Hand-over note after the visit: rolling toy robot with arms

The customer is a toy company with its own lines and toolroom. It wants a palm-sized robot for children from five years, sold with a 38 kHz infrared handset that it already makes. Volume is 100,000 a year. Assembly is by hand, on benches with electric screwdrivers.

What it must do:
- Drive forward and back, turn, and spin on the spot, indoors on hard floors. At least 0.25 m/s on fresh cells.
- Obey the handset from any side, also when it drives away from the child.
- Light up a face, make sounds, and replay up to ten stored steps.
- Have two arms that take poses: all round at the shoulder, and from beside the body to 70° outward. A pose must stay while it drives. Whether the arms are set by hand or from the handset is open.

Limits:
- 135 mm wide with the arms down, 90 mm deep, 110 mm high, to suit the shelf box.
- 170 g with cells.
- Two AAA cells (IEC LR03, 10.5 x 44.5 mm), 3 V. A cell put in backward must do no harm. The cells may be reached only with a tool.

What children will do to it:
- Lean on the head with 30 N.
- Pull on a hand with 20 N.
- Push it off a table, 0.75 m onto a hard floor.
- Hold the wheels while it tries to drive. Nothing may overheat, and the face should stay lit.

It has to pass EN 71 and EN 62115.

Cost aim: €6.50 ex works, without cells and handset. The buyer will drop features before he goes over that.

## Design

I start with what the cost aim rules out. Posing arms from the handset needs a geared motor for each of four axes, with wires through the shoulders. At €6.50 for the whole robot that is out, so hands set the arms and friction holds them. For the same reason there are no encoders: stored steps are timed.

One drive motor with a clutch that turns the robot in reverse would be cheaper still, but it can't spin both ways. I take two motors and two wheels, which needs no steering.

**Two motors between two wheels**

The two cells lie crosswise in a bay 49 x 22 mm. With the axle under the middle of the body, the 26 mm wheels push the bay back to about 36 mm behind centre. An oval skirt 80 mm wide, even at the full 90 mm depth, is only 24 mm to each side there, and the bay needs 24.5 mm plus its wall. So the axle goes 15 mm ahead of centre, the cells go behind it, and the tail slides on two skids 45.8 mm behind the axle.

Size 130 motors are the cheap choice, in a fine winding that two AAA cells can feed. Can and shaft are 34 mm long. End to end, two would push the wheels 68 mm apart, and the oval skirt is too narrow for that so far forward. I put the wheels' inner faces 36 mm apart and stagger the motors, one above the wheels and one over the cells, each pointing to its own side.

For 0.25 m/s a 26 mm wheel turns at 184 rpm, and the motor runs at about 8,000 rpm, so the ratio may be 43 at most. Two stages of about 6.2 would need a 56-tooth wheel, 28 mm across at module 0.5 and larger than the road wheel. Three stages, 9:30, 10:32 and 10:36, give 38.4 and 208 rpm, or 0.28 m/s. The gear case then clears the floor by 2 mm; 24 mm wheels would leave 1 mm.

Torque: the controller ramps starts over 0.15 s, which is 1.9 m/s². At 0.197 kg that takes 0.37 N, and the skids add about 0.2 N, so each wheel needs some 4 mN m. At 0.3 A a motor gives (0.3 - 0.1) x 2.7 x 38.4 x 0.73 = 15 mN m at the wheel. With both wheels held it draws 0.64 A and gives 41 mN m.

The right train is the left one turned half round about the leaning axis of the case. The same four gears and the same cover serve both sides, which saves moulds. The two compound gears of each train run on 1.5 mm steel pins, and acetal always meshes with nylon. The axles run in greased plain bores, since they turn only at wheel speed.

My mass tally puts the centre of mass 14 mm behind the axle and 42 mm up. The tail lifts at 9.81 x 14/42 = 3.3 m/s², above the ramp. A harder stop, against a table leg, is caught by a dome under the floor, 14 mm ahead of the axle and 1.5 mm off the ground, after six degrees.

When a child leans right over the axle, each wheel takes about 16 N. The wheel's middle is 3.25 mm outside its bearing, so the 2 mm axle sees 16 x 3.25 / 0.785 = 66 MPa, which is little for steel. The front bar of the gear case is clamped between base and waist, so some 70% of this load goes straight up into the waist's feet; the two screws of the rear bar take the rest.

**A head that doesn't rock, arms that stay put**

The head is a 76 mm ball in two shells. Two screws hold its lugs in the waist, and they lie on one line, so a push on the brow would rock it. The face therefore seats on the waist's collar in front, and the rear edge of the head on three ribs inside the waist.

Each shoulder has two axes. An acetal stem, 9.6 mm across, turns in two bearings, each formed half by the front and half by the back head shell, and a flange behind the inner one keeps it in. An O-ring inboard of both, squeezed by 0.2 mm, holds the swing. The stem ends in an eye inside a ball, with an O-ring on each side for the lift. A bare plastic friction fit would be cheaper, but a few hundredths of wear would loosen it; rubber follows up. An arm weighs about 10 g and reaches about 50 mm, so it needs at most 0.1 N x 50 mm = 5 mN m. I expect 15 mN m or more from the rings.

With the balls 50 mm from the middle, a hand hanging straight down would cut 3.4 mm into the fairing on its way to the rear, and the forearm would graze the waist. So the balls sit at 55 mm. The hand reaches 7.1 mm inward where it passes the fairing's edge, which is 46.3 mm out: 55 - 7.1 - 46.3 = 1.6 mm, of which play in the shoulder can take 0.7 mm. The slot in the ball stops the arm at straight down, so it can't lean in. The outer bearing is a sleeve that stands 6 mm out of the head; the ball is then only 11 mm beyond it, and the longer stem doesn't bend more.

The ball's tongue fills the neck of the forearm, and a screw boss goes through it. A 20 N pull then bears on the boss and not on a glued seam.

**Being heard, and being held**

A receiver behind the face would be deaf from behind. I stand it upright in the crown, its lens just above the roof, under a small infrared-passing dome frosted inside to scatter light into it. The height limit leaves 4.2 mm above the head, and the dome takes 2.7 mm of it.

The face is a dark lens over a mask, a diffuser and a baffle, with three LEDs on a board behind them. A display would eat the cost aim. The speaker sits behind slots in the back of the head.

With both wheels held the robot draws 2 x 0.64 + 0.26 = 1.5 A, and the board sees about 2.1 V. A step-up converter makes 4 V for controller, receiver and face, so they stay on. The controller cuts a motor that draws over 0.4 A for half a second. Behind that, a resettable fuse sits on the plus contact, ahead of every wire. Guards in the bay stop the flat end of a reversed cell short of the contact's button.

**Making and joining it**

At 100,000 a year, moulding pays for all 32 plastic designs. Housings are ABS, which takes a fall better than polystyrene; lens, diffuser and dome are polycarbonate, tyres TPE. Body shells are 1.3 mm to save mass, the arms 1.5 mm. The head and waist shells part at the seam and draw front and back, so bearings and bosses form without slides; the waist needs them for the screw holes in its feet. Contacts are stamped and nickel-plated, and axles are headed with a collar that the output gear stops on. Motors, pins, O-rings, switch, speaker, receiver and connectors are bought.

The bench builds the face in its surround, screws the front head shell to it, lays in dome, receiver and arms, and closes the head. The waist closes on the lugs, and the side fairings slide up keyholes in it. The chassis is built apart: contacts, switch, drive unit, main board. The five plugs are all different and face up. The head's three leads are plugged in with the body lying beside the chassis, and their slack coils in the head. Four screws from below then close the robot and trap the fairings. No wire enters an arm. The user's only service is the cells, behind a door with two hooks and a captive screw; a repairer takes out the same four screws.

**Check against the brief**

The model that follows doesn't yet have the changes named below for mass and for the fuse. Both hold up the release, and the one for mass alters moulds.

- Speed: 0.28 m/s calculated on fresh cells; to be tested.
- Turning and spinning: the layout gives both. The spin runs at 55% of full speed, about 1.2 turns a second, where the tyres should keep their grip; to be tested.
- Handset from any side, lit face, sounds, ten stored steps: to be tested with the firmware.
- Arm swing: met, all round, also with the arm straight down, where the hand passes the fairing by 1.6 mm less 0.7 mm of play.
- Arm lift: met, from straight down to 82° outward; the ball's slot stops both ends.
- Holding a pose: to be tested, as ring friction scatters.
- Size: met, 132 mm wide with the arms down (142 mm at 10° out), 81 mm deep, 108.5 mm high.
- Mass: missed. I tally about 197 g against 170 g; motors and cells alone are 56 g. Smaller motors and thinner shells must save the 27 g, which has to be worked out against torque, the fall and the cost aim; if they can't, the buyer has to say whether he takes a heavier robot.
- Cells: met for type, as two of 10.5 mm fit the 22 mm bay and 44.5 mm of length leaves the spring 3.1 mm; for tool access, by the door's screw; and for reversal, as the guards stop the flat end 23.4 - 22.8 = 0.6 mm short of the button.
- 30 N on the head, 20 N on a hand, the fall: to be tested. The claws are cemented on small feet, and I watch them first.
- Held wheels: to be tested. The fuse holds only 0.9 A at 40 °C, and hard play takes 0.86 A, so a hot day may trip it and put out the face. A fuse that holds more must replace it before release, once its trip current is checked against a short in the wires.
- EN 71 and EN 62115: to be tested.
- Cost: not costed. Hand-posed arms, timed steps, plain bearings and the shared gear train serve it. Parts, moulds and bench time have to be priced before the moulds are ordered; above €6.50, the buyer must choose which features go.

design.py (build123d, millimetres) builds the pieces and their assembly, and ends with product, the parts list, where each made piece names the folder of its shop programs. Its other words: bodies: what moves as one, the first standing still; joins: how the copies of a body hold; joints: a tree, each at 0 in the pose drawn; holds_by: the pair that keeps a setting, or hand, or load; flexible: thin and springy; stops: copies that meet at the end of a range; couples: gears, screws, belts and cables; rolls: how it runs on the floor; springs: their two ends; cables: drawn only; order: each copy with the way it comes from, and how far; show: about six seconds of the product at work; set: formed after fitting; along: threaded on before the wire is fixed; yearly: how many are made in a year; spec: the ratings, loads, sizes and flows of such a product; turn: leaves its place by turning; drives: what moves each axis; tools: tool points with their payload. Part 1 of 3:

FILE: design.py
from functools import cache
from math import acos, cos, hypot, pi, radians, sin, tan

from build123d import *

# The robot faces -y; its left side is +x.

# Mouldings and their screws
WALL, SHELL, THIN = 1.5, 1.3, 1.0  # arms and lugs; the body's shells; inner walls
DRAFT, RIB_DRAFT = 1.0, 0.7
GAP = 0.15  # between neighbouring shells
SCREW_D, PILOT_D, CLEAR_D, BOSS_D = 2.0, 1.7, 2.3, 4.2  # tapping screws for plastics
WELL_D, SHORT_PILOT = 4.3, 5.5  # takes a screw's head; depth of the hole for the shortest screw
LEAD_IN = 0.3

# Base. Rows: height, half width, half depth
FLOOR_Z = 4.4
DECK_Z = FLOOR_Z + SHELL
SKIRT = [(FLOOR_Z, 40, 38.7), (24, 45, 41)]
RIM_R = 0.8
RIM_X = [0, 5.5, 11, 17, 23, 30, 38, 50]
RIM_Z = [22, 21.1, 18.6, 16.2, 15.5, 15.5, 15.8, 16]
FRONT_SCREWS, REAR_SCREWS = [(12, -30.3), (-12, -30.3)], [(31, 13), (-31, 13)]  # up into the waist
BASE_SCREWS = FRONT_SCREWS + REAR_SCREWS
NOSE_Y, NOSE_Z, NOSE_R = -29, 1.5, 4.5  # a dome under the floor that catches a hard stop before the skirt does
SKIDS = [(13, 30.8), (-13, 30.8)]
SKID_D, SKID_COLLAR_D, SKID_HOLE_D, SKID_BOSS_H = 3.6, 5.4, 3.7, 5.5
PRONG_W, PRONG_SLOT, PRONG_BARB, PRONG_TIP = 2.4, 1.2, 0.35, 1.4

# Battery bay for two IEC LR03 (AAA) cells
CELL_D, CELL_L, CELL_PITCH, CELL_Z = 10.3, 44.3, 11, 11.2
BAY_Y, BAY_L, BAY_W, BAY_TOP = 14.5, 49, 22, 16.6
DOOR_T, DOOR_SCREW_Y, DOOR_LUG_W = SHELL, 30.5, 10
HOOK_X, HOOK_W, HOOK_REACH = 13, 6, 1.3
INSERT_D, INSERT_L, INSERT_Z = 3, 4, 11.3  # knurled brass insert M2
KEEPER_D, KEEPER_T = 4, 0.4  # the washer that keeps the door's screw captive
STRIP_T, STRIP_SLOT, GUARD_T, GUARD_GAP = 0.3, 0.55, 1.15, 7.4  # a cell put in backward stops on the guards, short of the button
CONTACT_W, CONTACT_H, BUTTON_D, BUTTON_H = 9.6, 10.6, 2.6, 0.8
BUTTON_X = CELL_Z - BAY_TOP + CONTACT_H
TAIL_W, TAIL_L, TAIL_R = 2, 2.2, 0.3  # bent over the bay's roof after fitting
TAIL_RISE = SHELL + 0.05 - TAIL_R
PLUS_X = BAY_L / 2 - STRIP_T - BUTTON_H
SPRING_D, SPRING_WIRE, SPRING_COILS, SPRING_FREE = 5.2, 0.4, 2.5, 7
SPRING_L = PLUS_X + BAY_L / 2 - STRIP_T - CELL_L
RIBBON_W, RIBBON_T, RIBBON_TAIL = 10, 0.1, 20  # pulls the cells out
FUSE_D, FUSE_T, FUSE_PITCH, FUSE_LEG = 7.4, 3, 5, 7  # FUSE_LEG: from the leads' tips to its middle

# Slide switch
SWITCH_AT = (-30.3, -6)
SWITCH_L, SWITCH_W, SWITCH_H, SWITCH_PITCH, SWITCH_TAG_L = 12.7, 6.9, 8, 4.7, 3.2
LEVER_L, LEVER_W, LEVER_H, LEVER_TRAVEL = 4, 3, 4, 4
CATCH_W, CATCH_T, CATCH_BARB = 4, 1.2, 0.45
SWITCH_Z = FLOOR_Z + LEVER_H - 1.1  # its face; the lever stands a fingernail out of the floor

# Waist. Rows: height, half width, depth to the front, depth to the rear, swell of the chest
WAIST = [(13, 39.6, 37.5, 37.5, 0), (18, 40.4, 38.1, 38.1, 0), (23, 40.9, 38.6, 38.6, 0.1), (28, 41.1, 38.8, 38.9, 0.7),
         (33, 40.8, 38.2, 38.9, 1.4), (38, 40.1, 37, 38.7, 1.8), (43, 39, 35.2, 38.3, 1.8), (49, 37.5, 32.6, 37.6, 1.7)]
CHEST_FLAT, CHEST_EDGE = 17, 27  # degrees from the front at which the chest begins to fall, and ends
WAIST_Z, COLLAR_Z = 14.5, 47.6
COLLAR_X = [0, 6, 12, 15, 19, 24, 29, 36, 46]
COLLAR = [(-45, [45.2, 45.2, 45, 44, 42, 40.2, 39.5, 39.4, 39.4]), (-33, [45.6, 45.6, 45.4, 44.4, 42.4, 40.6, 40, 39.9, 39.9]),
          (-22, [46, 46, 45.9, 45, 43.1, 41.4, 40.8, 40.7, 40.7]), (-11, [46.7, 46.7, 46.6, 46.1, 45.1, 44.4, 44.1, 44.1, 44.1]), (1, [47.9] * 9)]
WAIST_SCREW = (33, 34)  # x, z
WAIST_DOWEL, DOWEL_D = (36.8, 21), 1.8
FOOT_H = 6.5  # blocks that take the base's screws
RIVET, RING_BOSS, DOT = (9.7, 42.9), (25.7, 30.5), (30.3, 30.9)
GILLS = [((-24, 25.3), (-22.9, 22.4)), ((-21.1, 24), (-19.5, 19.7)), ((-18.2, 23.3), (-16.5, 18))]

# Side fairings with their caps
FAIRING = [(12, 41.1, 38.6), (34, 47.2, 42.1)]
FAIRING_Z = 16
FAIRING_TOP = [(-34.9, 16), (-31, 20), (-23, 25.8), (-12, 29.7), (3, 31.7), (17, 30), (28, 23.5), (34.9, 16)]
FAIRING_FALL = 3  # its ledge falls outward
CAP_AT, CAP_TILT, CAP_W, CAP_H, CAP_SEAM = (46.2, 2, 16.8), 14, 17.4, 19.4, 0.2
TEE_Z, TEE_H, TEE_W, TEE_NECK, TEE_LIFT = 27.8, 2.4, 4, 1.6, 2.7  # a T that slides up a keyhole in the waist's seam
TEE_X = (38.2, 39.4, 40.9)  # its end, and both sides of its grooves
TAB_W, TAB_Z = 26, 12

# Head. Rows: y, half width, top, height of the widest line, bottom, fullness
HEAD_Z, HEAD_R, HEAD_DEPTH = 67.8, 38, 39.8
BAND_Y, PLATE_Y = -22, -17.8
FACE = [(BAND_Y, 34.2, 101, 63, 25, 2.2), (-26, 31.7, 98.9, 63, 28, 2.2), (-29, 28.5, 96.8, 63, 31, 2.2), (-31.5, 24.6, 94.2, 63, 34, 2.2),
        (-33.4, 20, 89, 62, 37.5, 2.2), (-34.8, 14, 79, 61, 43, 2.2), (-35.6, 7, 69, 60, 51.5, 2.2)]
BAND = [(BAND_Y, 34.4, 101.2, 63, 26.2, 2.2), (PLATE_Y, 36, 102.7, 63, 23.8, 2.2)]
HEAD = [(PLATE_Y, 35.5, 102.4, 63, 24, 2.2), (-12, 36.6, 104.1, 64.8, 26, 2.13), (-6, 37.5, 105.3, 66.5, 28, 2.06),
        (0, HEAD_R, HEAD_Z + HEAD_R, HEAD_Z, HEAD_Z - HEAD_R, 2)]
TORSO_Z, TORSO_TOP = 39, [(36, 47), (35.2, 53), (32.5, 59)]
HEAD_SCREWS = [(16, 93), (-16, 93), (28.5, 59), (-28.5, 59)]
FACE_SCREWS, FACE_PILOTS = [(24, 86), (-24, 86), (26, 52), (-26, 52)], (8, 8, 9.8, 9.8)
LUG_W, ARCH_R, BAND_EYE_T = 7, 23, 2
NAPE_W, NAPE_Z = 54, 44.6  # behind, the head ends just inside the waist's collar
NAPE_RIBS, NAPE_RIB_H = [(0, 34), (15, 30.6), (-15, 30.6)], 8  # x and front edge of the waist's ribs under that end
PIMPLES, STUDS = [(24, 84.6), (24.6, 82.3)], [(29.2, 51.7), (28.2, 48.1)]
CROWN_D, CROWN_TOP, CROWN_FLANGE_D, CROWN_Z, CROWN_WALL = 5.1, 108.5, 8.4, 103.1, 1.05
RECEIVER_D, RECEIVER_H, RECEIVER_FLANGE_D, RECEIVER_FLANGE_T, LEAD_PITCH, LEAD_L = 2.9, 4.3, 3.8, 1, 1.27, 8  # T-1 package
RAIL_GAP, RAIL_H, RECEIVER_FLAT = 1.4, 4, 1.5  # the receiver stands on two rails, with its flange's flat against a step

# Face: lens, mask, diffuser and baffle are stacked on one axis
LENS_Z, LENS_R, LENS_RIM_Y, LENS_APEX_Y, LENS_T = 72, 21.9, -31.2, -36, 1.2
LENS_CURVE = (LENS_R**2 + (LENS_RIM_Y - LENS_APEX_Y) ** 2) / (2 * (LENS_RIM_Y - LENS_APEX_Y))
SEAT_Y, FLANGE_R, FILM = -28.5, 23.3, 1.1  # FILM: the lens' flange, and the wall of mask and diffuser
WINDOW_DRAFT, WINDOW_R = 4, 1.3
EYE_X, EYE_Z, EYE_D, EYE_BORE, EYE_BRIDGE = 10.5, 75, 15.2, 9.8, 2
SMILE = [(-6.5, 62.4), (-5, 60), (0, 59), (5, 59.6), (6.6, 63), (5.7, 64.4), (4.7, 63.2), (3.8, 61.8), (0, 61.4), (-4, 61.9), (-5.5, 63.2)]
BAFFLE_Y, BAFFLE_SCREW_X, BAFFLE_EAR_W, BAFFLE_CHIN_Z, DIVIDER_Z = -22.5, 26.3, 7.5, 53, 65.8
LAMPS = [(EYE_X, EYE_Z), (-EYE_X, EYE_Z), (0, 61)]

# Boards and speaker
BOARD_T, BOARD_HOLE_D = 1.0, 2.2
FACE_BOARD, FACE_BOARD_Y, FACE_BOARD_Z = (30, 24), -18.5, 69  # its rear face
FACE_BOARD_SCREWS = [(11, -7.5), (-11, -7.5)]
FACE_BOARD_PADS = [(-2, 9), (2, 9)]
MAIN_BOARD, MAIN_BOARD_Y, MAIN_BOARD_Z = (40, 28), 12.5, 46.5  # its underside; it lies over the drive
MAIN_BOARD_SCREWS, REST_Y = [(-17, 10.5), (17, 10.5)], 6  # on two posts of the base; a rib of the gear case carries its front
POST_CORE_D = 2.2
SERIES = {"XH": (2.5, 4.9, 5.75, 7, 1.0), "PH": (2, 3.9, 4.5, 6, 0.75), "ZH": (1.5, 3, 3.5, 4.5, 0.7)}  # JST: pitch, length beyond the end pins, width, height, hole
SOCKETS = {"supply": (-14.5, -10, "XH", 2), "motor": (4.5, -10.5, "PH", 4), "speaker": (15.5, -10.5, "PH", 2),
           "face": (11, 10.5, "ZH", 2), "receiver": (-8.5, 10.5, "PH", 3)}  # x, y, series, poles: no two are alike
PLUG_OUT, WIRE_D = 2, 1.0  # 26 AWG
SPEAKER_D = 28  # outside diameter
SPEAKER_H = 5  # depth over all
SPEAKER_RIM = 2  # width of the gasket on the rim
SPEAKER_RIM_H = 0.6  # gasket thickness
SPEAKER_TRAY = 2.6  # basket depth, rim to floor
SPEAKER_FLOOR = 22  # diameter of the basket's floor
SPEAKER_CUP = 13.5  # magnet cup diameter
SPEAKER_VENT = 2.2  # vents in the floor
SPEAKER_Y, SPEAKER_Z = 33.5, 68
SOUND_SLOTS, SOUND_SLOT_W, SOUND_SLOT_PITCH = [12, 20, 23, 23, 20, 12], 1.8, 3.6

# Shoulders
SHOULDER_X, SHOULDER_Z, SHOULDER_FACE_X = 55, 74.7, 43.8  # so far out, a hanging arm swings past the fairing
JOURNAL_D, BEARING_D, INNER_BEARING_X, BEARING_T, BEARING_BOX_H = 9.6, 9.8, 29, 1.3, 15.2
STEM_RIB_D, STEM_NECK_D, STEM_CORE_D, STEM_FLANGE_D = 11.2, 9, 4.4, 12.6
CORD, SWING_RING_BORE, LIFT_RING_BORE, SWING_SQUEEZE, LIFT_SQUEEZE = 1.5, 7, 6, 0.2, 0.25  # O-rings
SWING_RING_X, STEM_END_X = 25.6, 23.5  # the ring lies inboard of both bearings, where the stem isn't bent
BALL_D, BALL_RINGS, SLOT_W, EYE_BALL_D, EYE_W = 19.1, (15, 25), 9.6, 14.6, 9.2
EYE_WEB, EYE_POCKET_D, PIVOT_D, PIVOT_BORE, PIVOT_L, HUB_D = 2, 9.3, 5.5, 2.5, 11, 8.6
LIFT_RANGE = (0, 82)
TANG_D, TANG_T, TANG_END, TANG_PEG_Z = 8.8, 4.4, -20.5, -18.3  # the ball's tongue, round with two flats
POSE = {"left": (100, 44), "right": (30, 10)}  # swing forward, lift outward

# Forearms, hanging from the ball's centre. Rows: z, half width, front, rear
FOREARM = [(-14.4, 2.2, -5.6, -0.2), (-15.3, 4.4, -8, 1.8), (-17, 6.6, -10.8, 3.8), (-20, 8.9, -14.2, 5.6), (-24, 10.4, -17.2, 6.3), (-29, 10.9, -19.8, 5.3),
           (-34, 10.2, -21.5, 2.5), (-38, 8.7, -22, -0.9), (-41, 7, -21.7, -4.7), (-43.3, 5, -21, -8.5), (-44.7, 3.1, -19.9, -12), (-45.3, 1.5, -18.7, -15)]
ELBOW_Z, SEAM_LEAN = -19, 33
NECK_D, NECK_BORE, NECK_Z, NECK_RIBS = 11.8, TANG_D + 0.1, -8.1, 3
CUFF_Z, CUFF = -12.3, [(7.6, -13), (8.6, -20), (5, -26.5)]
PANEL, PANEL_H = [(-7, -19.3), (3, -22), (-2.5, -33.5), (-8, -39.5), (-15.5, -34.5), (-13, -28)], 0.25
ARM_SCREWS_Z, ARM_PILOTS, ARM_FLOORS = (-14, -38.5), (7.5, 7.6), (WALL, THIN)  # heights; depths of the pilots; floors of the wells
HAND_AT, HAND_LEAN = (0, -8.5, -30.3), 39
CLAW_R, CLAW_REACH, CLAW_SLOPE, CLAWS = 5, 14.9, 38, (0, 120, 240)
CLAW_HALVES = ("front", "back", "front")
CLAW_L, CLAW_BLEND, CLAW_SINK = 7.2, 0.4, 0.2
CLAW = [(-4.4, 1.6, 0.8), (-0.6, 2.3, 2.2), (4.4, 1.5, 2.7)]  # rows: x, half width, height
KEY_X, KEY_L, KEY_W, KEY_H = -0.9, 3.4, 2.2, 0.7  # locates a claw
PAD_H, PAD_DRAFT = 1.2, 30  # the pad under an inner claw, sunk in the skin

# Drive, under the skirt
AXLE_Y, WHEEL_D, WHEEL_W, WHEEL_X, RIM_D, BEAD, TYRE_STRETCH = -15, 26, 6, 18, 22, 0.4, 0.025
AXLE_Z, WHEEL_WALL = WHEEL_D / 2, 1.1
TREADS, TREAD_W, TREAD_DEPTH, TREAD_RIB = 20, 1.6, 0.5, 1.6  # notches in each shoulder of a tyre, and the rib between them
MODULE, PRESSURE_ANGLE, SHIFT, BACKLASH = 0.5, 20, 0.4, 0.08
STAGES = [(9, 30), (10, 32), (10, 36)]  # pinion and wheel, from the motor on
RATIO = STAGES[0][1] / STAGES[0][0] * STAGES[1][1] / STAGES[1][0] * STAGES[2][1] / STAGES[2][0]
TRAIN_LEAN, TRAIN_FAN = 26, 38  # the case leans back; the two trains fan out from the second pin
CASE_X, MOTOR_X, VENT_W = 16, 9, 9  # the covers' inner faces; the motor's front; a slot in its tube
SPIGOT_H, SPIGOT_PLAY = 2.8, 0.06  # two lips locate a cover before the pins enter it
AXLE_D, RUN_PLAY, END_PLAY, PRESS = 2, 0.15, 0.25, 0.06
PIN_D, PIN_L, PIN_SEAT_D, PIN_PLAY = 1.5, 14, 1.52, 0.1  # a push fit in case and cover; the play of a gear on its pin
AXLE_X = 0.1  # the axles' inner ends meet and back each other up while both wheels are pressed on
COLLAR_D, COLLAR_T, BLIND_END = 3.4, 0.7, 1  # an output gear stops on its axle's collar, a wheel or pinion on the floor of its bore
PINION_X = (12.5, 15.5)  # its teeth
PINION_HUB_D, PINION_ROOM = 3.55, 0.5  # its blind hub takes the shaft's end, and runs clear in a cup of the cover
FIRST_GEAR_X = (10.7, 13.8, 15.5)  # pinion from, wheel from, wheel to
SECOND_GEAR_X = (6.8, 11.2, 13.2)
OUTPUT_GEAR_X = (5.2, 7.4, 10.4)  # hub from, wheel from, wheel to
PINS_X = (5.3, 2)  # inner ends of the first and the second pin, which stand on the floors of their holes
COVER_SCREWS = [(28.5, 0), (11, -11)]  # along and across the case's leaning axis
DRIVE_SCREWS, DRIVE_FOOT_Z, DRIVE_FOOT_T = [(11, 21.5), (-11, 21.5)], 24.5, 2  # the bar behind
FRONT_BAR_T, BAR_EDGE = 2.5, 3  # the bar in front is clamped between base and waist; a bar's edge round its screws
MOTOR_D, MOTOR_FLATS, MOTOR_L, MOTOR_CAP, MOTOR_BOSS_D, MOTOR_BOSS_H = 20.1, 15.1, 25, 5, 6.1, 1.6  # size 130
MOTOR_SHAFT_L, MOTOR_TAB_X, MOTOR_TAB_L = 9, 6.6, 3  # size 130: the shaft's end from the can's front, and the tags
PINION_END_X = MOTOR_X + MOTOR_SHAFT_L + BLIND_END
MOTOR_OHMS, MOTOR_KT, IDLE_AMPS, RATED_AMPS = 3, 0.0027, 0.1, 0.3  # the fine winding that two AAA cells can feed; N m an ampere
VOLTS, SUPPLY_OHMS, BRIDGE_OHMS, OTHER_AMPS = 3, 0.6, 0.25, 0.26  # fresh cells with fuse and leads; a bridge with its shunt; sound, face and logic
STALL_AMPS = (VOLTS - SUPPLY_OHMS * OTHER_AMPS) / (MOTOR_OHMS + BRIDGE_OHMS + 2 * SUPPLY_OHMS)  # each motor, with both held
MOTOR_RPM, GEAR_EFFICIENCY = 8000, 0.73  # running on a hard floor

ADD, CUT, KEEP = Mode.ADD, Mode.SUBTRACT, Mode.INTERSECT
UP = (Align.CENTER, Align.CENTER, Align.MIN)
DOWN = (Align.CENTER, Align.CENTER, Align.MAX)
SIDES = (1, -1)


# Features that all mouldings share

def post(d, root, tip, draft=RIB_DRAFT):
    """A round boss or core pin, d across at its tip, wider by its draft at the root."""
    way = Vector(tip) - Vector(root)
    plane = Plane(root, z_dir=way)
    if not draft:
        return Solid.make_cylinder(d / 2, way.length, plane)
    return Solid.make_cone(d / 2 + way.length * tan(radians(draft)), d / 2, way.length, plane)


def rib(wide, high, root, tip, across=(1, 0, 0), draft=RIB_DRAFT, corner=0):
    """A rib or pocket, wide along across and high at its tip, larger by its draft at the root."""
    way = Vector(tip) - Vector(root)
    plane, grow = Plane(root, x_dir=across, z_dir=way), 2 * way.length * tan(radians(draft))
    with BuildPart() as feature:
        with BuildSketch(plane):
            RectangleRounded(wide + grow, high + grow, corner + grow / 2) if corner else Rectangle(wide + grow, high + grow)
        extrude(amount=way.length, taper=draft)
    return feature.part


def bore(d, mouth, bottom):
    """A pin hole with a lead-in at its mouth."""
    way = Vector(bottom) - Vector(mouth)
    with BuildPart() as hole:
        with Locations(Plane(mouth, z_dir=way)):
            Cylinder(d / 2, way.length, align=UP)
            Cone(d / 2 + LEAD_IN, d / 2, LEAD_IN, align=UP)
    return hole.part


def pilot(mouth, bottom, d=PILOT_D):
    """The hole for a tapping screw or a peg, tapered for its core pin."""
    way = Vector(bottom) - Vector(mouth)
    with BuildPart() as hole:
        with Locations(Plane(mouth, z_dir=way)):
            Cone(d / 2, d / 2 - way.length * tan(radians(RIB_DRAFT)), way.length, align=UP)
            Cone(d / 2 + LEAD_IN, d / 2 - 0.1, LEAD_IN + 0.1, align=UP)
    return hole.part


def dowel(d, root, tip):
    """A peg with a lead-in at its tip."""
    way = Vector(tip) - Vector(root)
    with BuildPart() as peg:
        Cylinder(d / 2, way.length, align=UP)
        chamfer(peg.edges().sort_by(Axis.Z)[-1], LEAD_IN)
    return Plane(root, z_dir=way) * peg.part


def slab(x=(-99, 99), y=(-99, 99), z=(-99, 199)):
    """All that lies between the given planes."""
    (x0, x1), (y0, y1), (z0, z1) = sorted(x), sorted(y), sorted(z)
    return Solid.make_box(x1 - x0, y1 - y0, z1 - z0, Plane((x0, y0, z0)))


def level(z, way, draft=DRAFT):
    """What lies above z (way 1) or below it (way -1), roofed so that it draws from the seam at y = 0."""
    fall = 60 * tan(radians(draft))
    with BuildPart() as roof:
        with BuildSketch(Plane.YZ):
            Polygon(*[(-60, z + way * fall), (0, z), (60, z + way * fall), (60, z + way * 99), (-60, z + way * 99)][::way], align=None)
        extrude(amount=60, both=True)
    return roof.part


def closed(points):
    return Face(Wire([Edge.make_spline(points, periodic=True, parameters=list(range(len(points) + 1)))]))


def lofted(sections):
    with BuildPart() as solid:
        loft(sections)
    return solid.part


def flared(rows, wall):
    """An oval that widens upward, wall inside its outer face."""
    with BuildPart() as solid:
        for z, half, depth in rows:
            with BuildSketch(Plane.XY.offset(z)):
                Ellipse(half - wall, depth - wall)
        loft()
    return solid.part


def oval(wall, z, half, front, rear, swell):
    """A level section of the waist, wall inside its outer face."""
    points = []
    for k in range(48):
        angle = 7.5 * k - 180
        chest = min(max((CHEST_EDGE - abs(angle)) / (CHEST_EDGE - CHEST_FLAT), 0), 1) * (0.6 + 0.4 * max(cos(radians(4 * angle)), 0))
        out, t = swell * chest - wall, radians(angle)
        points.append(((half + out) * sin(t), -((front if cos(t) > 0 else rear) + out) * cos(t), z))
    return closed(points)


def egg(wall, y, half, top, widest, bottom, fullness):
    """An upright section of the head, wall inside its outer face."""
    points = []
    for k in range(24):
        s, c = sin(pi * (k / 12 - 1)), cos(pi * (k / 12 - 1))
        r = (abs(s) ** fullness + abs(c) ** fullness) ** (-1 / fullness)
        points.append(((half - wall) * r * s, y, widest + r * c * ((top - widest if c > 0 else widest - bottom) - wall)))
    return closed(points)


def wave(y, xs, zs):
    """What lies under a wavy edge that is the same left and right."""
    points = [(-x, z) for x, z in zip(xs[:0:-1], zs[:0:-1])] + list(zip(xs, zs))
    with BuildSketch(Plane.XZ.offset(-y)) as under:
        with BuildLine():
            Spline(*points, tangents=[(1, 0), (1, 0)])
            Polyline(points[-1], (xs[-1], -20), (-xs[-1], -20), points[0])
        make_face()
    return under.sketch


def spot(skin, x, z):
    """The plane that touches the front of a skin at x, z."""
    point, normal = min(skin.find_intersection_points(Axis((x, -60, z), (0, 1, 0))), key=lambda hit: hit[0].Y)
    return Plane(point, z_dir=normal if normal.Y < 0 else -normal)


def pimple(plane, d, high):
    """A low dome on a skin."""
    r = (d * d / 4 + high * high) / (2 * high)
    with BuildPart() as dome:
        with Locations((0, 0, high - r)):
            Sphere(r, rotation=(90, 0, 0))
        split(bisect_by=Plane.XY.offset(-high))
    return plane * dome.part


# Base

@cache
def skirt_skin(wall=0.0):
    return flared(SKIRT, wall)


@cache
def under_rim():
    with BuildPart() as under:
        extrude(wave(-50, RIM_X, RIM_Z), amount=100, dir=(0, 1, 0))
    return under.part


def cap_drum(side, wall=0.0):
    """The oval cap on a fairing, or the room inside it."""
    x, y, z = CAP_AT
    face = Plane((side * (x - wall), y, z), x_dir=(0, 1, 0), z_dir=(side * cos(radians(CAP_TILT)), 0, -sin(radians(CAP_TILT))))
    with BuildPart() as drum:
        for depth in (0, 12):
            grow = depth * tan(radians(3 * DRAFT)) - wall
            with BuildSketch(Plane(face.origin - Vector(side * depth, 0, 0), face.x_dir, face.z_dir)):
                Ellipse(CAP_W / 2 + grow, CAP_H / 2 + grow)
        loft()
        if not wall:
            fillet(drum.faces().filter_by(GeomType.PLANE).sort_by(Axis.X)[-1 if side > 0 else 0].edges(), 1)
            with BuildSketch(Plane(face.origin, face.x_dir, face.y_dir)):  # a fine seam runs down its face
                Rectangle(2**0.5 * CAP_SEAM, 2**0.5 * CAP_SEAM, rotation=45)
            extrude(amount=CAP_H, both=True, mode=CUT)
    return drum.part


def cap_notch(side):
    """The gap in the skirt's wall in which a cap sits."""
    with BuildPart() as notch:
        with BuildSketch(Plane.YZ.offset(side * 36)):
            with Locations(CAP_AT[1:]):
                Ellipse(CAP_W / 2 + 0.45, CAP_H / 2 * cos(radians(CAP_TILT)) + 0.45)
        extrude(amount=side * 40)
    return notch.part


def bay_box(wall=0.0):
    """The battery bay's room, or what lies within wall of it."""
    return rib(BAY_L + 2 * wall, BAY_W + 2 * wall, (0, BAY_Y, FLOOR_Z), (0, BAY_Y, BAY_TOP + wall), corner=0.3 + wall)


def base_seat(x, y):
    """The height at which the head of a base screw bears."""
    return WAIST_Z - WALL - (FRONT_BAR_T if (x, y) in FRONT_SCREWS else 0)


def base_wells(wall=0.0):
    return [post(WELL_D + 2 * wall, (x, y, FLOOR_Z), (x, y, base_seat(x, y) + wall * WALL / THIN), DRAFT) for x, y in BASE_SCREWS]


def nose(wall=0.0):
    """The dome ahead of the wheels, or what lies wall inside it."""
    with BuildPart() as ball:
        with Locations((0, NOSE_Y, NOSE_Z + NOSE_R)):
            Sphere(NOSE_R - wall, rotation=(90, 0, 0))
        split(bisect_by=Plane.XY.offset(DECK_Z), keep=Keep.BOTTOM)
    return ball.part


def board_posts():
    return [(x, MAIN_BOARD_Y + y) for x, y in MAIN_BOARD_SCREWS]


def post_cores(wall=0.0):
    """The main board's posts are cored out from the battery bay."""
    return [post(POST_CORE_D + 2 * wall, (x, y, BAY_TOP - THIN), (x, y, MAIN_BOARD_Z - SHORT_PILOT - THIN + wall)) for x, y in board_posts()]


def door_lug(play=0.0):
    with BuildSketch(Plane.XY.offset(FLOOR_Z)) as lug:
        with Locations((0, DOOR_SCREW_Y - DOOR_LUG_W / 2)):
            SlotCenterToCenter(DOOR_LUG_W, DOOR_LUG_W + 2 * play, rotation=90)
        with Locations((0, BAY_Y + BAY_W / 2 - 1)):
            Rectangle(20, 20, align=(Align.CENTER, Align.MIN), mode=KEEP)
    return lug.sketch


def hook_windows():
    y = BAY_Y - BAY_W / 2 - SHELL / 2 + GAP
    return [rib(HOOK_W + 0.6, SHELL + 0.7, (side * HOOK_X, y, FLOOR_Z), (side * HOOK_X, y, DECK_Z + WALL + 1.1)) for side in SIDES]


def catch_window():
    """The steel that forms the underside of the switch's catches comes up through the floor."""
    return rib(SWITCH_W + 0.1, CATCH_W + 0.1, (*SWITCH_AT, FLOOR_Z), (*SWITCH_AT, SWITCH_Z + SWITCH_H + GAP))


def base_fittings():
    """All that stands on the floor: bay, wells, bosses and the switch's holder."""
    x0, y0 = SWITCH_AT
    inner, top = SWITCH_W / 2 + 0.05, SWITCH_Z + SWITCH_H + GAP
    with BuildPart() as catches:
        with BuildSketch(Plane((x0, y0, 0), x_dir=(1, 0, 0), z_dir=(0, -1, 0))):
            Polygon((inner - CATCH_BARB, DECK_Z), (inner + CATCH_T + 0.25, DECK_Z), (inner + CATCH_T, top + 1.6), (inner + 0.1, top + 1.6), (inner - CATCH_BARB, top + 0.3), align=None)
            mirror(about=Plane.YZ)
        extrude(amount=CATCH_W, both=True)
        add(rib(2 * SWITCH_W, CATCH_W - 0.2, (x0, y0, DECK_Z), (x0, y0, top + 1.6)), mode=KEEP)
    with BuildPart() as fittings:
        add([bay_box(SHELL), nose(), *base_wells(THIN)])
        extrude(door_lug(THIN + GAP), amount=INSERT_Z - INSERT_L - FLOOR_Z)
        add(post(2 * INSERT_D, (0, DOOR_SCREW_Y, DECK_Z), (0, DOOR_SCREW_Y, INSERT_Z)))
        add([post(SKID_HOLE_D + 2 * THIN, (x, y, FLOOR_Z), (x, y, FLOOR_Z + SKID_BOSS_H)) for x, y in SKIDS])
        add([post(BOSS_D, (x, y, BAY_TOP), (x, y, DRIVE_FOOT_Z)) for x, y in DRIVE_SCREWS])
        add([post(BOSS_D, (x, y, BAY_TOP), (x, y, MAIN_BOARD_Z)) for x, y in board_posts()])
        for side in SIDES:  # the switch lies on two ledges between two ribs, and snaps under two catches
            y = y0 + side * (SWITCH_L / 2 + 0.1 + THIN / 2)
            add(rib(SWITCH_W, THIN, (x0, y, DECK_Z), (x0, y, SWITCH_Z + 5)))
            add(rib(SWITCH_W - 1, 2 * THIN, (x0, y - side * THIN, DECK_Z), (x0, y - side * THIN, SWITCH_Z)))
        add(catches.solids())
    return fittings.solids()


def base_openings():
    """Battery bay, windows and holes."""
    rib_x, ledge = BAY_L / 2 - STRIP_SLOT - GUARD_T / 2, FLOOR_Z + DOOR_T
    with BuildPart() as openings:
        add(bay_box())
        # Guards behind which the contacts slide in; their ends are the door's ledge
        add([rib(GUARD_T, CELL_PITCH - GUARD_GAP, (side * rib_x, BAY_Y + k * CELL_PITCH, BAY_TOP + 0.3), (side * rib_x, BAY_Y + k * CELL_PITCH, ledge), draft=0.5)
             for side, k in [(-1, 0), *[(side, k) for side in SIDES for k in SIDES]]], mode=CUT)
        add(rib(1.5, 1, (-BAY_L / 2, BAY_Y, BAY_TOP + 0.3), (-BAY_L / 2, BAY_Y, ledge), draft=0.5), mode=CUT)
        with Locations((0, BAY_Y, BAY_TOP)):  # the contacts' tails pass the roof
            with GridLocations(BAY_L - 1, CELL_PITCH, 2, 2):
                Box(1, TAIL_W + 0.3, 2 * WALL)
        extrude(door_lug(GAP), amount=DOOR_T)
        with BuildSketch(Plane.XY.offset(FLOOR_Z)):  # windows for the drive and the switch's lever
            with Locations((0, AXLE_Y)):
                Rectangle(2 * WHEEL_X, 18.2)
                with GridLocations(2 * WHEEL_X + WHEEL_W, 0, 2, 1):
                    RectangleRounded(WHEEL_W + 1.4, 23.4, 1)
            with Locations(SWITCH_AT):
                Rectangle(LEVER_W + 1, LEVER_L + LEVER_TRAVEL + 1)
        extrude(amount=WALL)
        with Locations((0, DOOR_SCREW_Y, ledge)):
            Cylinder(KEEPER_D / 2 + 0.2, KEEPER_T, align=UP)
        add(post(INSERT_D - 0.07, (0, DOOR_SCREW_Y, INSERT_Z + 1), (0, DOOR_SCREW_Y, INSERT_Z - INSERT_L), 0.5))
        add([*base_wells(), *hook_windows(), catch_window(), nose(WALL), *post_cores(),
             *[post(CLEAR_D, (x, y, FLOOR_Z), (x, y, WAIST_Z), 0) for x, y in [*BASE_SCREWS, (0, DOOR_SCREW_Y)]],
             *[pilot((x, y, FLOOR_Z), (x, y, FLOOR_Z + SKID_BOSS_H + 1), SKID_HOLE_D + 0.13) for x, y in SKIDS],
             *[pilot((x, y, DRIVE_FOOT_Z), (x, y, BAY_TOP + THIN)) for x, y in DRIVE_SCREWS],
             *[pilot((x, y, MAIN_BOARD_Z), (x, y, MAIN_BOARD_Z - SHORT_PILOT)) for x, y in board_posts()]])
    return openings.solids()


@cache
def skirt():
    """The tub with its wavy rim."""
    with BuildPart() as room:
        add(skirt_skin(SHELL))
        split(bisect_by=Plane.XY.offset(DECK_Z))
    with BuildPart() as tub:
        add(skirt_skin())
        add(under_rim(), mode=KEEP)
        fillet(tub.edges().filter_by(lambda edge: edge.is_closed or abs((edge @ 0).Z - (edge @ 1).Z) < 9), RIM_R)
        add(room.part, mode=CUT)
    return tub.part


def make_base():
    fittings, openings = base_fittings(), base_openings()
    with BuildPart() as base:
        add([skirt(), *fittings])
        add([*openings, *[cap_notch(side) for side in SIDES]], mode=CUT)
    return base.part


def make_battery_door():
    front, top = BAY_Y - BAY_W / 2, FLOOR_Z + DOOR_T
    with BuildPart() as door:
        with BuildSketch(Plane.XY.offset(FLOOR_Z)):
            with Locations((0, BAY_Y)):
                RectangleRounded(BAY_L - 0.1, BAY_W - 0.2, 0.5)
            add(door_lug().moved(Pos(0, 0, -FLOOR_Z)))
        extrude(amount=DOOR_T)
        for side in SIDES:  # hooks that lie on the floor's inside
            tip, heel = front - SHELL - 0.2 - HOOK_REACH, front - SHELL + 0.3
            with BuildSketch(Plane.YZ.offset(side * HOOK_X)):
                Polygon((heel, FLOOR_Z), (front + 0.5, FLOOR_Z), (front + 0.5, top), (front + 0.3, DECK_Z + WALL), (tip, DECK_Z + WALL),
                        (tip, DECK_Z + 0.4), (tip + 0.5, DECK_Z + GAP), (heel, DECK_Z + GAP), align=None)
            extrude(amount=HOOK_W / 2, both=True)
        with Locations((0, DOOR_SCREW_Y, FLOOR_Z)):
            Cylinder(CLEAR_D / 2, DOOR_T, align=UP, mode=CUT)
    return door.part


def make_skid():
    r, hook = SKID_D / 2, SKID_BOSS_H + GAP
    with BuildPart() as prongs:  # they snap over the end of the base's boss
        with BuildSketch(Plane.XZ):
            Polygon((0, 0), (r, 0), (r, hook), (r + PRONG_BARB, hook), (r + PRONG_BARB, hook + 0.3), (r - 0.2, hook + PRONG_TIP), (0, hook + PRONG_TIP), align=None)
        revolve(axis=Axis.Z)
        add(slab(y=(-PRONG_W / 2, PRONG_W / 2)), mode=KEEP)
        add(slab(x=(-PRONG_SLOT / 2, PRONG_SLOT / 2)), mode=CUT)
    with BuildPart() as skid:
        with BuildSketch(Plane.XZ):
            with BuildLine():
                RadiusArc((0, -FLOOR_Z), (r, r - FLOOR_Z), -r)
                Polyline((r, r - FLOOR_Z), (r, -WALL), (SKID_COLLAR_D / 2, -0.5), (SKID_COLLAR_D / 2 - 0.05, 0), (0, 0), (0, -FLOOR_Z))
            make_face()
        revolve(axis=Axis.Z)
        add(prongs.solids())
    return skid.part


def contact_plate(lanes, bent=True):
    """A strip with a button and a tail for each cell; x runs up the bay, z toward the cell."""
    with BuildPart() as plate:
        with BuildSketch():
            Rectangle(CONTACT_H, CONTACT_W + lanes[-1] - lanes[0], align=(Align.MIN, Align.CENTER))
        extrude(amount=STRIP_T)
        with Locations(*[(BUTTON_X, y, STRIP_T) for y in lanes]):
            Cone(BUTTON_D / 2 + BUTTON_H, BUTTON_D / 2, BUTTON_H, align=UP)
        with Locations(*[(BUTTON_X, y, 0) for y in lanes]):
            Cone(BUTTON_D / 2 + BUTTON_H, BUTTON_D / 2, BUTTON_H, align=UP, mode=CUT)
        for y in lanes:
            with BuildSketch(Plane.XZ.offset(-y)):
                with BuildLine():
                    neck = Line((CONTACT_H, STRIP_T / 2), (CONTACT_H + TAIL_RISE, STRIP_T / 2))
                    if bent:
                        knee = JernArc(neck @ 1, (1, 0), TAIL_R + STRIP_T / 2, 90)
                        PolarLine(knee @ 1, TAIL_L, 90)
                    else:
                        PolarLine(neck @ 1, (TAIL_R + STRIP_T / 2) * pi / 2 + TAIL_L, 0)
                trace(line_width=STRIP_T)
            extrude(amount=TAIL_W / 2, both=True)
    return plate.part


END_LANES, BRIDGE_LANES = [0], [-CELL_PITCH / 2, CELL_PITCH / 2]


def make_end_contact():
    return contact_plate(END_LANES)


def make_bridge_contact():
    return contact_plate(BRIDGE_LANES)


def make_cell_spring():  # it stands round a contact's button
    with BuildPart() as spring:
        Cylinder(SPRING_D / 2, SPRING_L, align=UP)
        Cylinder(SPRING_D / 2 - SPRING_WIRE, SPRING_L, align=UP, mode=CUT)
    return spring.part


# Waist and fairings

@cache
def waist_skin(wall=0.0):
    return lofted([oval(wall, *row) for row in WAIST])


@cache
def under_collar(lift=0.0):
    return lofted([wave(y, COLLAR_X, [z + lift for z in zs]) for y, zs in COLLAR])


def waist_half(way, wall=0.0):
    """The front (way -1) or the rear (way 1) of the waist's skin, between its edges."""
    with BuildPart() as half:
        add(waist_skin(wall))
        add(slab(y=(0, way * 60)), mode=KEEP)
        add(level(WAIST_Z, 1), mode=KEEP)
        add(under_collar() if way < 0 else level(COLLAR_Z, -1), mode=KEEP)
        if not wall:
            fillet(half.edges().filter_by(lambda edge: edge.center().Z > TORSO_Z - 2 and edge.length > 40 and abs(edge.center().Y) > 9), RIM_R)
    return half.part


def waist_notches():
    """Room for the fairings' tabs, and the keyholes for their tees, both on the seam."""
    reach, top = TAB_W / 2 + CAP_AT[1] + 0.5, TEE_Z + TEE_H / 2 + 0.1
    foot, wide, narrow = top - TEE_H - TEE_LIFT - 0.25, TEE_W / 2 + GAP, TEE_NECK / 2 + 0.1
    notches = []
    for side in SIDES:
        with BuildPart() as keyhole:
            add(slab((side * 39, side * 75), (-wide, wide), (foot, top)))
            add([slab((side * 30, side * (TEE_X[2] - GAP)), (way * narrow, way * 9), (top - TEE_LIFT + GAP, top)) for way in SIDES], mode=CUT)
        notches += [keyhole.part, *[rib(40, 15.6, (side * 54.6, 0, 10), (side * 54.6, way * reach, 10), draft=DRAFT) for way in SIDES]]
    return notches


def waist_feet(way):
    """Blocks that stand on the base's posts."""
    blocks = []
    for x, y in BASE_SCREWS:
        if y * way > 0:
            with BuildPart() as block:
                add(rib(BOSS_D - 0.4, FOOT_H, (x, y + way * 14, WAIST_Z + FOOT_H / 2), (x, y - way * BOSS_D / 2, WAIST_Z + FOOT_H / 2), draft=0.5))
                split(bisect_by=Plane.XY.offset(WAIST_Z))
            blocks.append(block.part)
    return blocks


def foot_pilots(way):
    return [pilot((x, y, WAIST_Z), (x, y, WAIST_Z + FOOT_H + 0.5)) for x, y in BASE_SCREWS if y * way > 0]


def waist_wells(wall=0.0):
    x, z = WAIST_SCREW
    return [post(WELL_D + 2 * wall, (side * x, 32, z), (side * x, 2 * WALL - wall * WALL / THIN, z), DRAFT) for side in SIDES]


def nape_ribs():
    """The head's rear edge seats on these ribs, as its face does on the collar in front."""
    z = NAPE_Z - NAPE_RIB_H / 2
    with BuildPart() as ribs:
        add([rib(THIN, NAPE_RIB_H, (x, HEAD_DEPTH, z), (x, y, z)) for x, y in NAPE_RIBS])
        chamfer([seat.edges().group_by(Axis.Y)[0].sort_by(Axis.Z)[-1] for seat in ribs.solids()], 2 * LEAD_IN)
    return ribs.solids()


def waist_shell(way):
    x, z = WAIST_SCREW
    with BuildPart() as room:
        add(waist_skin(SHELL))
        add([rib(4, 4 * TEE_H, *[(side * (TEE_X[1] + 2.2), y, TEE_Z - TEE_LIFT / 2) for y in (way * 12, 0)]) for side in SIDES], mode=CUT)  # flats behind the keyholes
        add([*waist_wells(THIN), *nape_ribs()] if way > 0 else [post(BOSS_D, (side * x, -30, z), (side * x, -WALL, z)) for side in SIDES], mode=CUT)
        add([post(DOWEL_D + 1.5 + way * 0.6, (side * WAIST_DOWEL[0], way * 22, WAIST_DOWEL[1]), (side * WAIST_DOWEL[0], 0, WAIST_DOWEL[1])) for side in SIDES], mode=CUT)
    with BuildPart() as feet:
        add(waist_feet(way))
        add(waist_skin(WALL / 2), mode=KEEP)
    with BuildPart() as shell:
        add(waist_half(way))
        add(room.part, mode=CUT)
        add(waist_notches(), mode=CUT)
        add(feet.part)
        add(foot_pilots(way), mode=CUT)
    return shell.part


def make_waist_front():
    skin, (x, z) = waist_skin(), WAIST_SCREW
    with BuildPart() as waist:
        add(waist_shell(-1))
        add([pilot((side * x, -WALL, z), (side * x, -11, z)) for side in SIDES], mode=CUT)
        add([dowel(DOWEL_D, (side * WAIST_DOWEL[0], 0, WAIST_DOWEL[1]), (side * WAIST_DOWEL[0], 2.5, WAIST_DOWEL[1])) for side in SIDES])
        # Two rivets, a ring with a dot beside it, and three gills
        add([pimple(spot(skin, side * RIVET[0], RIVET[1]), 2.2, 0.5) for side in SIDES])
        add(pimple(spot(skin, *DOT), 2.8, 0.5))
        with Locations(spot(skin, *RING_BOSS).offset(-0.4)):
            Cone(4.3, 3.1, 1.2, align=UP)
            with Locations((0, 0, 0.4)):
                Cone(0.6, 1.4, 0.8, align=UP, mode=CUT)
        for top, bottom in GILLS:
            a, b = (spot(skin, *end).offset(-0.4).origin for end in (top, bottom))
            with BuildSketch(Plane((a + b) / 2, x_dir=b - a, z_dir=(b - a).cross(Vector(1, 0, 0)))) as gill:
                SlotCenterToCenter((b - a).length, 2)
                split(bisect_by=Plane.XZ)
            revolve(gill.sketch, Axis(a, b - a))
    return waist.part


def make_waist_back():
    x, z = WAIST_SCREW
    with BuildPart() as waist:
        add(waist_shell(1))
        add(waist_wells(), mode=CUT)
        add([post(CLEAR_D, (side * x, 0, z), (side * x, 4, z), 0) for side in SIDES], mode=CUT)
        add([pilot((side * WAIST_DOWEL[0], 0, WAIST_DOWEL[1]), (side * WAIST_DOWEL[0], 8, WAIST_DOWEL[1]), DOWEL_D + 0.15) for side in SIDES], mode=CUT)
    return waist.part


@cache
def fairing_skin(wall=0.0):
    return flared(FAIRING, wall)


def under_ledge(drop=0.0):
    """What lies under the fairing's arched ledge, or drop lower."""
    (y0, z0), (y1, z1) = FAIRING_TOP[0], FAIRING_TOP[-1]
    with BuildPart() as under:
        with BuildSketch(Plane((CAP_AT[0] + 2, 0, -drop), x_dir=(0, 1, 0), z_dir=(1, 0, 0))):
            with BuildLine():
                Spline(*FAIRING_TOP)
                Polyline((y1, z1), (y1, 10), (y0, 10), (y0, z0))
            make_face()
        extrude(amount=40, dir=(-1, 0, tan(radians(FAIRING_FALL))))
    return under.part


def fairing_room():
    """The hollow under the ledge and in the cap."""
    with BuildPart() as room:
        add(rib(42, 16, (30, CAP_AT[1], 26.2), (50, CAP_AT[1], 26.2), across=(0, 1, 0), draft=DRAFT, corner=3))
        add(under_ledge(SHELL), mode=KEEP)
        add(fairing_skin(SHELL), mode=KEEP)
        add(cap_drum(1, SHELL))
    return room.part


@cache
def make_left_fairing():
    with BuildPart() as cap:
        add(cap_drum(1))
        add(skirt_skin(SHELL + 0.7) & slab(z=(0, 19)), mode=CUT)
    with BuildPart() as tab:  # trapped behind the skirt's wall
        add(skirt_skin(SHELL + 0.1))
        add(skirt_skin(SHELL + 0.1 + THIN), mode=CUT)
        add(slab((0, 60), (CAP_AT[1] - TAB_W / 2, CAP_AT[1] + TAB_W / 2), (TAB_Z, FAIRING_Z + 1.2)), mode=KEEP)
    with BuildPart() as tee:
        add(rib(TEE_W, TEE_H, (44.5, 0, TEE_Z), (TEE_X[0], 0, TEE_Z), across=(0, 1, 0), draft=0.5))
        add([slab(TEE_X[1:], (way * TEE_NECK / 2, way * TEE_W)) for way in SIDES], mode=CUT)
    with BuildPart() as fairing:
        add(under_ledge())
        add(fairing_skin(), mode=KEEP)
        fillet(fairing.edges().filter_by(lambda edge: edge.center().Z > FAIRING_Z + 2 and edge.center().X > 25), RIM_R)
        split(bisect_by=Plane.XY.offset(FAIRING_Z))
        add(cap.part)
        add(waist_skin(-GAP) & slab(z=(FAIRING_Z - 0.5, 40)), mode=CUT)
        add(tab.part)
        add(fairing_room(), mode=CUT)
        add(tee.part)
    return fairing.part


def make_right_fairing():
    with BuildPart() as fairing:
        add(mirror(make_left_fairing(), Plane.YZ, mode=Mode.PRIVATE))
    return fairing.part


# Head

@cache
def torso(wall=0.0):
    """The round lower end of the head, which stands in the waist's collar."""
    (r0, z0), middle, (r2, z2) = [(r - wall, z) for r, z in TORSO_TOP]
    with BuildPart() as body:
        with BuildSketch(Plane.YZ):
            with BuildLine():
                ThreePointArc((r0, z0), middle, (r2, z2))
                Polyline((r2, z2), (0, z2), (0, TORSO_Z - 3), (r0, TORSO_Z - 3), (r0, z0))
            make_face()
        revolve(axis=Axis.Z)
    return body.part


@cache
def head_skin(way, wall=0.0):
    """The front (way -1) or the rear (way 1) of the head, open below."""
    with BuildPart() as skin:
        if way < 0:
            loft([egg(wall, *row) for row in HEAD])
        else:
            with BuildSketch(Plane.YZ):
                with BuildLine():
                    crown = Spline(*[((HEAD_DEPTH - wall) * sin(k * pi / 12), HEAD_Z - (HEAD_R - wall) * cos(k * pi / 12)) for k in range(7)], tangents=[(1, 0), (0, 1)])
                    Polyline(crown @ 1, (0, HEAD_Z), crown @ 0)
                make_face()
            revolve(axis=Axis((0, 0, HEAD_Z), (0, 1, 0)))
        add(torso(wall))
        add(slab(y=(PLATE_Y + wall, 0) if way < 0 else (0, 60), z=(TORSO_Z - 2, 120)), mode=KEEP)
    return skin.part

def shoulder_pad(side):
    with BuildPart() as pad:
        with BuildSketch(Plane.XZ):
            with BuildLine():
                Polyline((31, 0), (SHOULDER_FACE_X, 0), (SHOULDER_FACE_X, BEARING_D / 2 - 0.3), (SHOULDER_FACE_X - 0.25, 6.9), (SHOULDER_FACE_X - 5.25, 7.3), (SHOULDER_FACE_X - 6.6, 9), (31, 12.5), close=True)
            make_face()
        revolve(axis=Axis.X)
    return Location((0, 0, SHOULDER_Z), (0, 0, 90 - 90 * side)) * pad.part


def head_wells(wall=0.0):
    return [post(WELL_D + 2 * wall, (x, 32, z), (x, WALL - wall * WALL / THIN, z), DRAFT) for x, z in HEAD_SCREWS]


def seam_holes(extra=0.0):
    """The stems' bearings and the crown's hole, half in each shell."""
    return [*[post(BEARING_D + extra, (side * STEM_END_X, 0, SHOULDER_Z), (side * 75, 0, SHOULDER_Z), 0) for side in SIDES],
            post(CROWN_D + 0.2 + extra, (0, 0, CROWN_Z + 0.5), (0, 0, 140), 0)]


def bearing_box(side, way):
    """A wall that squeezes a stem's ring and one that bears the stem and its flange, tied to the shell by a web above and one below."""
    inner, outer, deep = SWING_RING_X - BEARING_T / 2, SHOULDER_FACE_X + 2, 31
    cells = [(inner + BEARING_T, INNER_BEARING_X + GAP), (INNER_BEARING_X + GAP + BEARING_T, outer - THIN)]
    with BuildPart() as box:
        add(rib(outer - inner, BEARING_BOX_H, *[(side * (inner + outer) / 2, y, SHOULDER_Z) for y in (way * deep, 0)], draft=0.5))
        for x0, x1 in cells:
            with BuildSketch(Plane((side * (x0 + x1) / 2, 0, SHOULDER_Z), x_dir=(1, 0, 0), z_dir=(0, way, 0))):
                Rectangle(x1 - x0, BEARING_BOX_H - 2 * THIN)
            extrude(amount=deep, taper=0.5, mode=CUT)
    return box.part


def head_shell(way, inside):
    """A half of the head with its stem bearings and the lugs that the waist's screws clamp; inside: its bosses and ribs."""
    x, z = WAIST_SCREW
    with BuildPart() as room:
        add(head_skin(way, SHELL))
        ledges = [rib(10, 2 * WALL, (side * (x - LUG_W / 2 + 5), way * 24, TORSO_Z), (side * (x - LUG_W / 2 + 5), 0, TORSO_Z), draft=DRAFT) for side in SIDES]
        add([*inside, *[bearing_box(side, way) for side in SIDES], *ledges], mode=CUT)
    with BuildPart() as lugs:
        with BuildSketch(Plane.XZ):
            with Locations(*[(side * (x - 0.4), z) for side in SIDES]):
                Circle(LUG_W / 2 - 0.4)
                Rectangle(LUG_W - 0.8, TORSO_Z + 0.5 - z, align=(Align.CENTER, Align.MIN))
            with Locations((x, z), (-x, z)):
                Circle(CLEAR_D / 2, mode=CUT)
        extrude(amount=-way * WALL)
    with BuildPart() as shell:
        add([head_skin(way), *[shoulder_pad(side) & slab(y=(0, way * 20)) for side in SIDES]])
        add(level(TORSO_Z, 1), mode=KEEP)
        add([room.part, *seam_holes()], mode=CUT)
        add(lugs.part)
    return shell.part


def head_lip(outer, y0, y1):
    """Two arcs inside the seam that enter the rear shell."""
    inner = HEAD_R - SHELL - 0.1 - THIN
    with BuildPart() as lip:
        for start in (12, -60):
            with BuildSketch(Plane((0, 0, HEAD_Z), x_dir=(sin(radians(start)), 0, cos(radians(start))), z_dir=(-cos(radians(start)), 0, sin(radians(start))))) as section:
                Polygon((inner + y0 * 0.02, y0), (outer, y0), (outer - 0.1, y1), (inner + y1 * 0.02, y1), align=None)
            revolve(section.sketch, Axis((0, 0, HEAD_Z), (0, 1, 0)), 48)
    return lip.part


def make_head_front():
    seat, end = CROWN_Z - RECEIVER_FLANGE_T, RECEIVER_FLANGE_D / 2 + THIN
    with BuildPart() as rails:  # they hang from the roof, and hold the receiver and its dome up in the crown
        for side in SIDES:
            add(rib(THIN, 2 * RAIL_H, (side * (RAIL_GAP + THIN) / 2, PLATE_Y + 0.5, seat), (side * (RAIL_GAP + THIN) / 2, end, seat), draft=0.5))
        for floor, reach in ((seat, RECEIVER_FLAT + 0.03), (CROWN_Z, CROWN_FLANGE_D / 2 + 0.2)):
            add(rib(20, 8, (0, end, floor + 4), (0, -reach, floor + 4), draft=0.5), mode=CUT)
    bosses = [post(BOSS_D, (x, PLATE_Y, z), (x, 0, z)) for x, z in HEAD_SCREWS]
    with BuildPart() as head:
        add(head_shell(-1, [*bosses, *rails.solids(), head_lip(HEAD_R, -13, 0.5)]))
        add([*[rail & slab(y=(-1, 9)) for rail in rails.solids()], head_lip(HEAD_R - SHELL - 0.1, -1, 1.3)])
        with BuildSketch(Plane.XZ.offset(-PLATE_Y - SHELL - 0.02)):  # the arch for the face's baffle
            with Locations((0, LENS_Z)):
                Circle(ARCH_R)
                Rectangle(2 * ARCH_R, 50, align=(Align.CENTER, Align.MAX))
            with Locations(*FACE_SCREWS):
                Circle(CLEAR_D / 2)
        extrude(amount=2 * WALL, mode=CUT)
        add([pilot((x, 0, z), (x, -10, z)) for x, z in HEAD_SCREWS], mode=CUT)
    return head.part


def sound_slots():
    with BuildPart() as slots:
        with BuildSketch(Plane.XZ.offset(-SPEAKER_Y)):
            for k, length in enumerate(SOUND_SLOTS):
                with Locations((0, SPEAKER_Z + (k - (len(SOUND_SLOTS) - 1) / 2) * SOUND_SLOT_PITCH)):
                    SlotOverall(length, SOUND_SLOT_W)
        extrude(amount=-10)
    return slots.part


def nape(extra=0.0):
    """The arch in the rear of the head, behind the waist's collar."""
    return rib(NAPE_W + 2 * extra, 20 + 2 * extra, (0, 15, NAPE_Z - 10), (0, 45, NAPE_Z - 10), draft=DRAFT, corner=3)


def make_head_back():
    centre, far = (0, SPEAKER_Y, SPEAKER_Z), (0, 42, SPEAKER_Z)
    with BuildPart() as ring:  # the speaker's seat
        add(post(SPEAKER_D + 0.2 + 2 * THIN, far, (0, SPEAKER_Y - 2.5, SPEAKER_Z), DRAFT))
        add([post(SPEAKER_D + 0.2, (0, SPEAKER_Y - 3, SPEAKER_Z), centre, 2 * DRAFT), post(SPEAKER_D - 2 * SPEAKER_RIM, centre, far, DRAFT)], mode=CUT)
    with BuildPart() as head:
        add(head_shell(1, [*head_wells(THIN), ring.part]))
        add([*head_wells(), sound_slots(), nape()], mode=CUT)
        add([post(CLEAR_D, (x, 0, z), (x, WALL, z), 0) for x, z in HEAD_SCREWS], mode=CUT)
    return head.part


def make_crown_dome():
    """The receiver's cap: black to the eye and clear to infrared, and frosted inside, so that it scatters light from any side into the lens."""
    r, bore_r, rise = CROWN_D / 2, CROWN_D / 2 - CROWN_WALL, CROWN_TOP - CROWN_Z - CROWN_D / 2
    with BuildPart() as dome:
        with BuildSketch(Plane.XZ):
            with BuildLine():
                Polyline((bore_r, rise), (bore_r + 0.05, 0), (CROWN_FLANGE_D / 2, 0), (CROWN_FLANGE_D / 2, CROWN_WALL), (r + 0.05, CROWN_WALL), (r, rise))
                CenterArc((0, rise), r, 0, 90)
                Line((0, rise + r), (0, rise + bore_r))
                CenterArc((0, rise), bore_r, 0, 90)
            make_face()
        revolve(axis=Axis.Z)
    return dome.part


# Face

@cache
def face_skin(wall=0.0):
    rows = []
    for k, (y, *sizes) in enumerate(FACE):
        a, b = FACE[max(k - 1, 0)], FACE[min(k + 1, len(FACE) - 1)]
        run, drop = a[0] - b[0], a[1] - b[1]
        rows.append(egg(wall * run / hypot(run, drop), y + wall * drop / hypot(run, drop), *sizes))
    return lofted(rows)


def on_lens_axis(y):
    """A plane square to the lens' axis; its x is the robot's, its y points up and its z forward."""
    return Plane((0, y, LENS_Z), x_dir=(1, 0, 0), z_dir=(0, -1, 0))


def make_face_surround():
    skin, ears = face_skin(), [(side * BAFFLE_SCREW_X, LENS_Z) for side in SIDES]
    with BuildPart() as room:
        add(face_skin(SHELL))
        add([post(2 * (LENS_R + 0.2 + THIN), (0, -40, LENS_Z), (0, SEAT_Y, LENS_Z), 6), *[post(BOSS_D, (x, -34, z), (x, BAFFLE_Y, z)) for x, z in ears],
             *[post(BOSS_D + 0.25, (x, -34, z), (x, PLATE_Y, z)) for x, z in FACE_SCREWS]], mode=CUT)
    with BuildPart() as surround:
        add(skin)
        add(post(2 * LENS_R + 0.2, (0, -40, LENS_Z), (0, SEAT_Y, LENS_Z), WINDOW_DRAFT), mode=CUT)
        fillet(surround.faces().filter_by(GeomType.CONE).edges().filter_by(GeomType.BSPLINE), WINDOW_R)
        add(under_collar(GAP), mode=CUT)
        add(room.part, mode=CUT)
        add(post(2 * FLANGE_R + 0.2, (0, SEAT_Y + 4, LENS_Z), (0, SEAT_Y, LENS_Z), DRAFT), mode=CUT)  # the lens' seat
        add([post(BOSS_D, (x, BAND_Y, z), (x, PLATE_Y, z)) for x, z in FACE_SCREWS])
        add([*[pilot((x, PLATE_Y, z), (x, PLATE_Y - depth, z)) for (x, z), depth in zip(FACE_SCREWS, FACE_PILOTS)], *[pilot((x, BAFFLE_Y, z), (x, BAFFLE_Y - SHORT_PILOT, z)) for x, z in ears]], mode=CUT)
        add([*[pimple(spot(skin, side * x, z), 1.7, 0.25) for x, z in PIMPLES for side in SIDES], *[pimple(spot(skin, x, z), 2.8, 0.25) for x, z in STUDS]])
    return surround.part


@cache
def band_skin(wall=0.0):
    return lofted([egg(wall, *row) for row in BAND])


def make_trim_band():
    with BuildPart() as room:
        add(band_skin(SHELL))
        with BuildSketch(Plane.XZ.offset(-BAND_Y)):  # eyes that sit on the surround's bosses
            for x, z in FACE_SCREWS:
                with Locations((x, z)):
                    SlotCenterPoint((8 * x / hypot(x, z - HEAD_Z), 8 * (z - HEAD_Z) / hypot(x, z - HEAD_Z)), (0, 0), BOSS_D + 2.8)
        extrude(amount=-BAND_EYE_T, mode=CUT)
    with BuildPart() as band:
        add(band_skin())
        add(level(TORSO_Z, 1), mode=KEEP)
        add(room.part, mode=CUT)
        add([post(BOSS_D + 0.25, (x, BAND_Y, z), (x, PLATE_Y, z), 0) for x, z in FACE_SCREWS], mode=CUT)
    return band.part


def dome_height(depth, r):
    """How far before the lens' seat lies, at r from the axis, the dome that runs depth behind the lens' face."""
    return SEAT_Y - LENS_APEX_Y - LENS_CURVE + ((LENS_CURVE - depth) ** 2 - r * r) ** 0.5


def dome(depth, r, foot):
    """The solid under that dome, r at its edge, down to foot; z points forward from the lens' seat."""
    edge = dome_height(depth, r)
    with BuildPart() as solid:
        with BuildSketch(Plane.XZ):
            with BuildLine():
                ThreePointArc((0, dome_height(depth, 0)), (r / 2, dome_height(depth, r / 2)), (r, edge))
                Polyline((r, edge), (r + (edge - foot) * tan(radians(DRAFT)), foot), (0, foot), (0, dome_height(depth, 0)))
            make_face()
        revolve(axis=Axis.Z)
    return solid.part


MASK_DEPTH, MASK_R = LENS_T + GAP, LENS_R - LENS_T - GAP
DIFFUSER_DEPTH, DIFFUSER_R = MASK_DEPTH + FILM + 0.02, MASK_R - FILM - GAP


def expression(grow=0.0):
    """Four eye arcs and the smile, about the lens' centre."""
    with BuildSketch() as face:
        with Locations((EYE_X, EYE_Z - LENS_Z), (-EYE_X, EYE_Z - LENS_Z)):
            Circle(EYE_D / 2 + grow)
            Circle(EYE_BORE / 2 - grow, mode=CUT)
            Rectangle(EYE_D + 1, EYE_BRIDGE - 2 * grow, mode=CUT)
        smile = [Vector(x, z - LENS_Z) for x, z in SMILE]
        add(closed([at + (after - before).normalized().rotate(Axis.Z, -90) * grow for before, at, after in zip(smile[-1:] + smile, smile, smile[1:] + smile)]))
    return face.sketch


def make_lens():
    with BuildPart() as lens:
        add(dome(0, LENS_R, -FILM))
        fillet(lens.edges().filter_by(GeomType.CIRCLE).filter_by(lambda e: abs(e.radius - LENS_R) < 0.01), 0.8)
        Cylinder(FLANGE_R, FILM, align=DOWN)
        add(dome(LENS_T, LENS_R - LENS_T, -FILM), mode=CUT)
    return lens.part
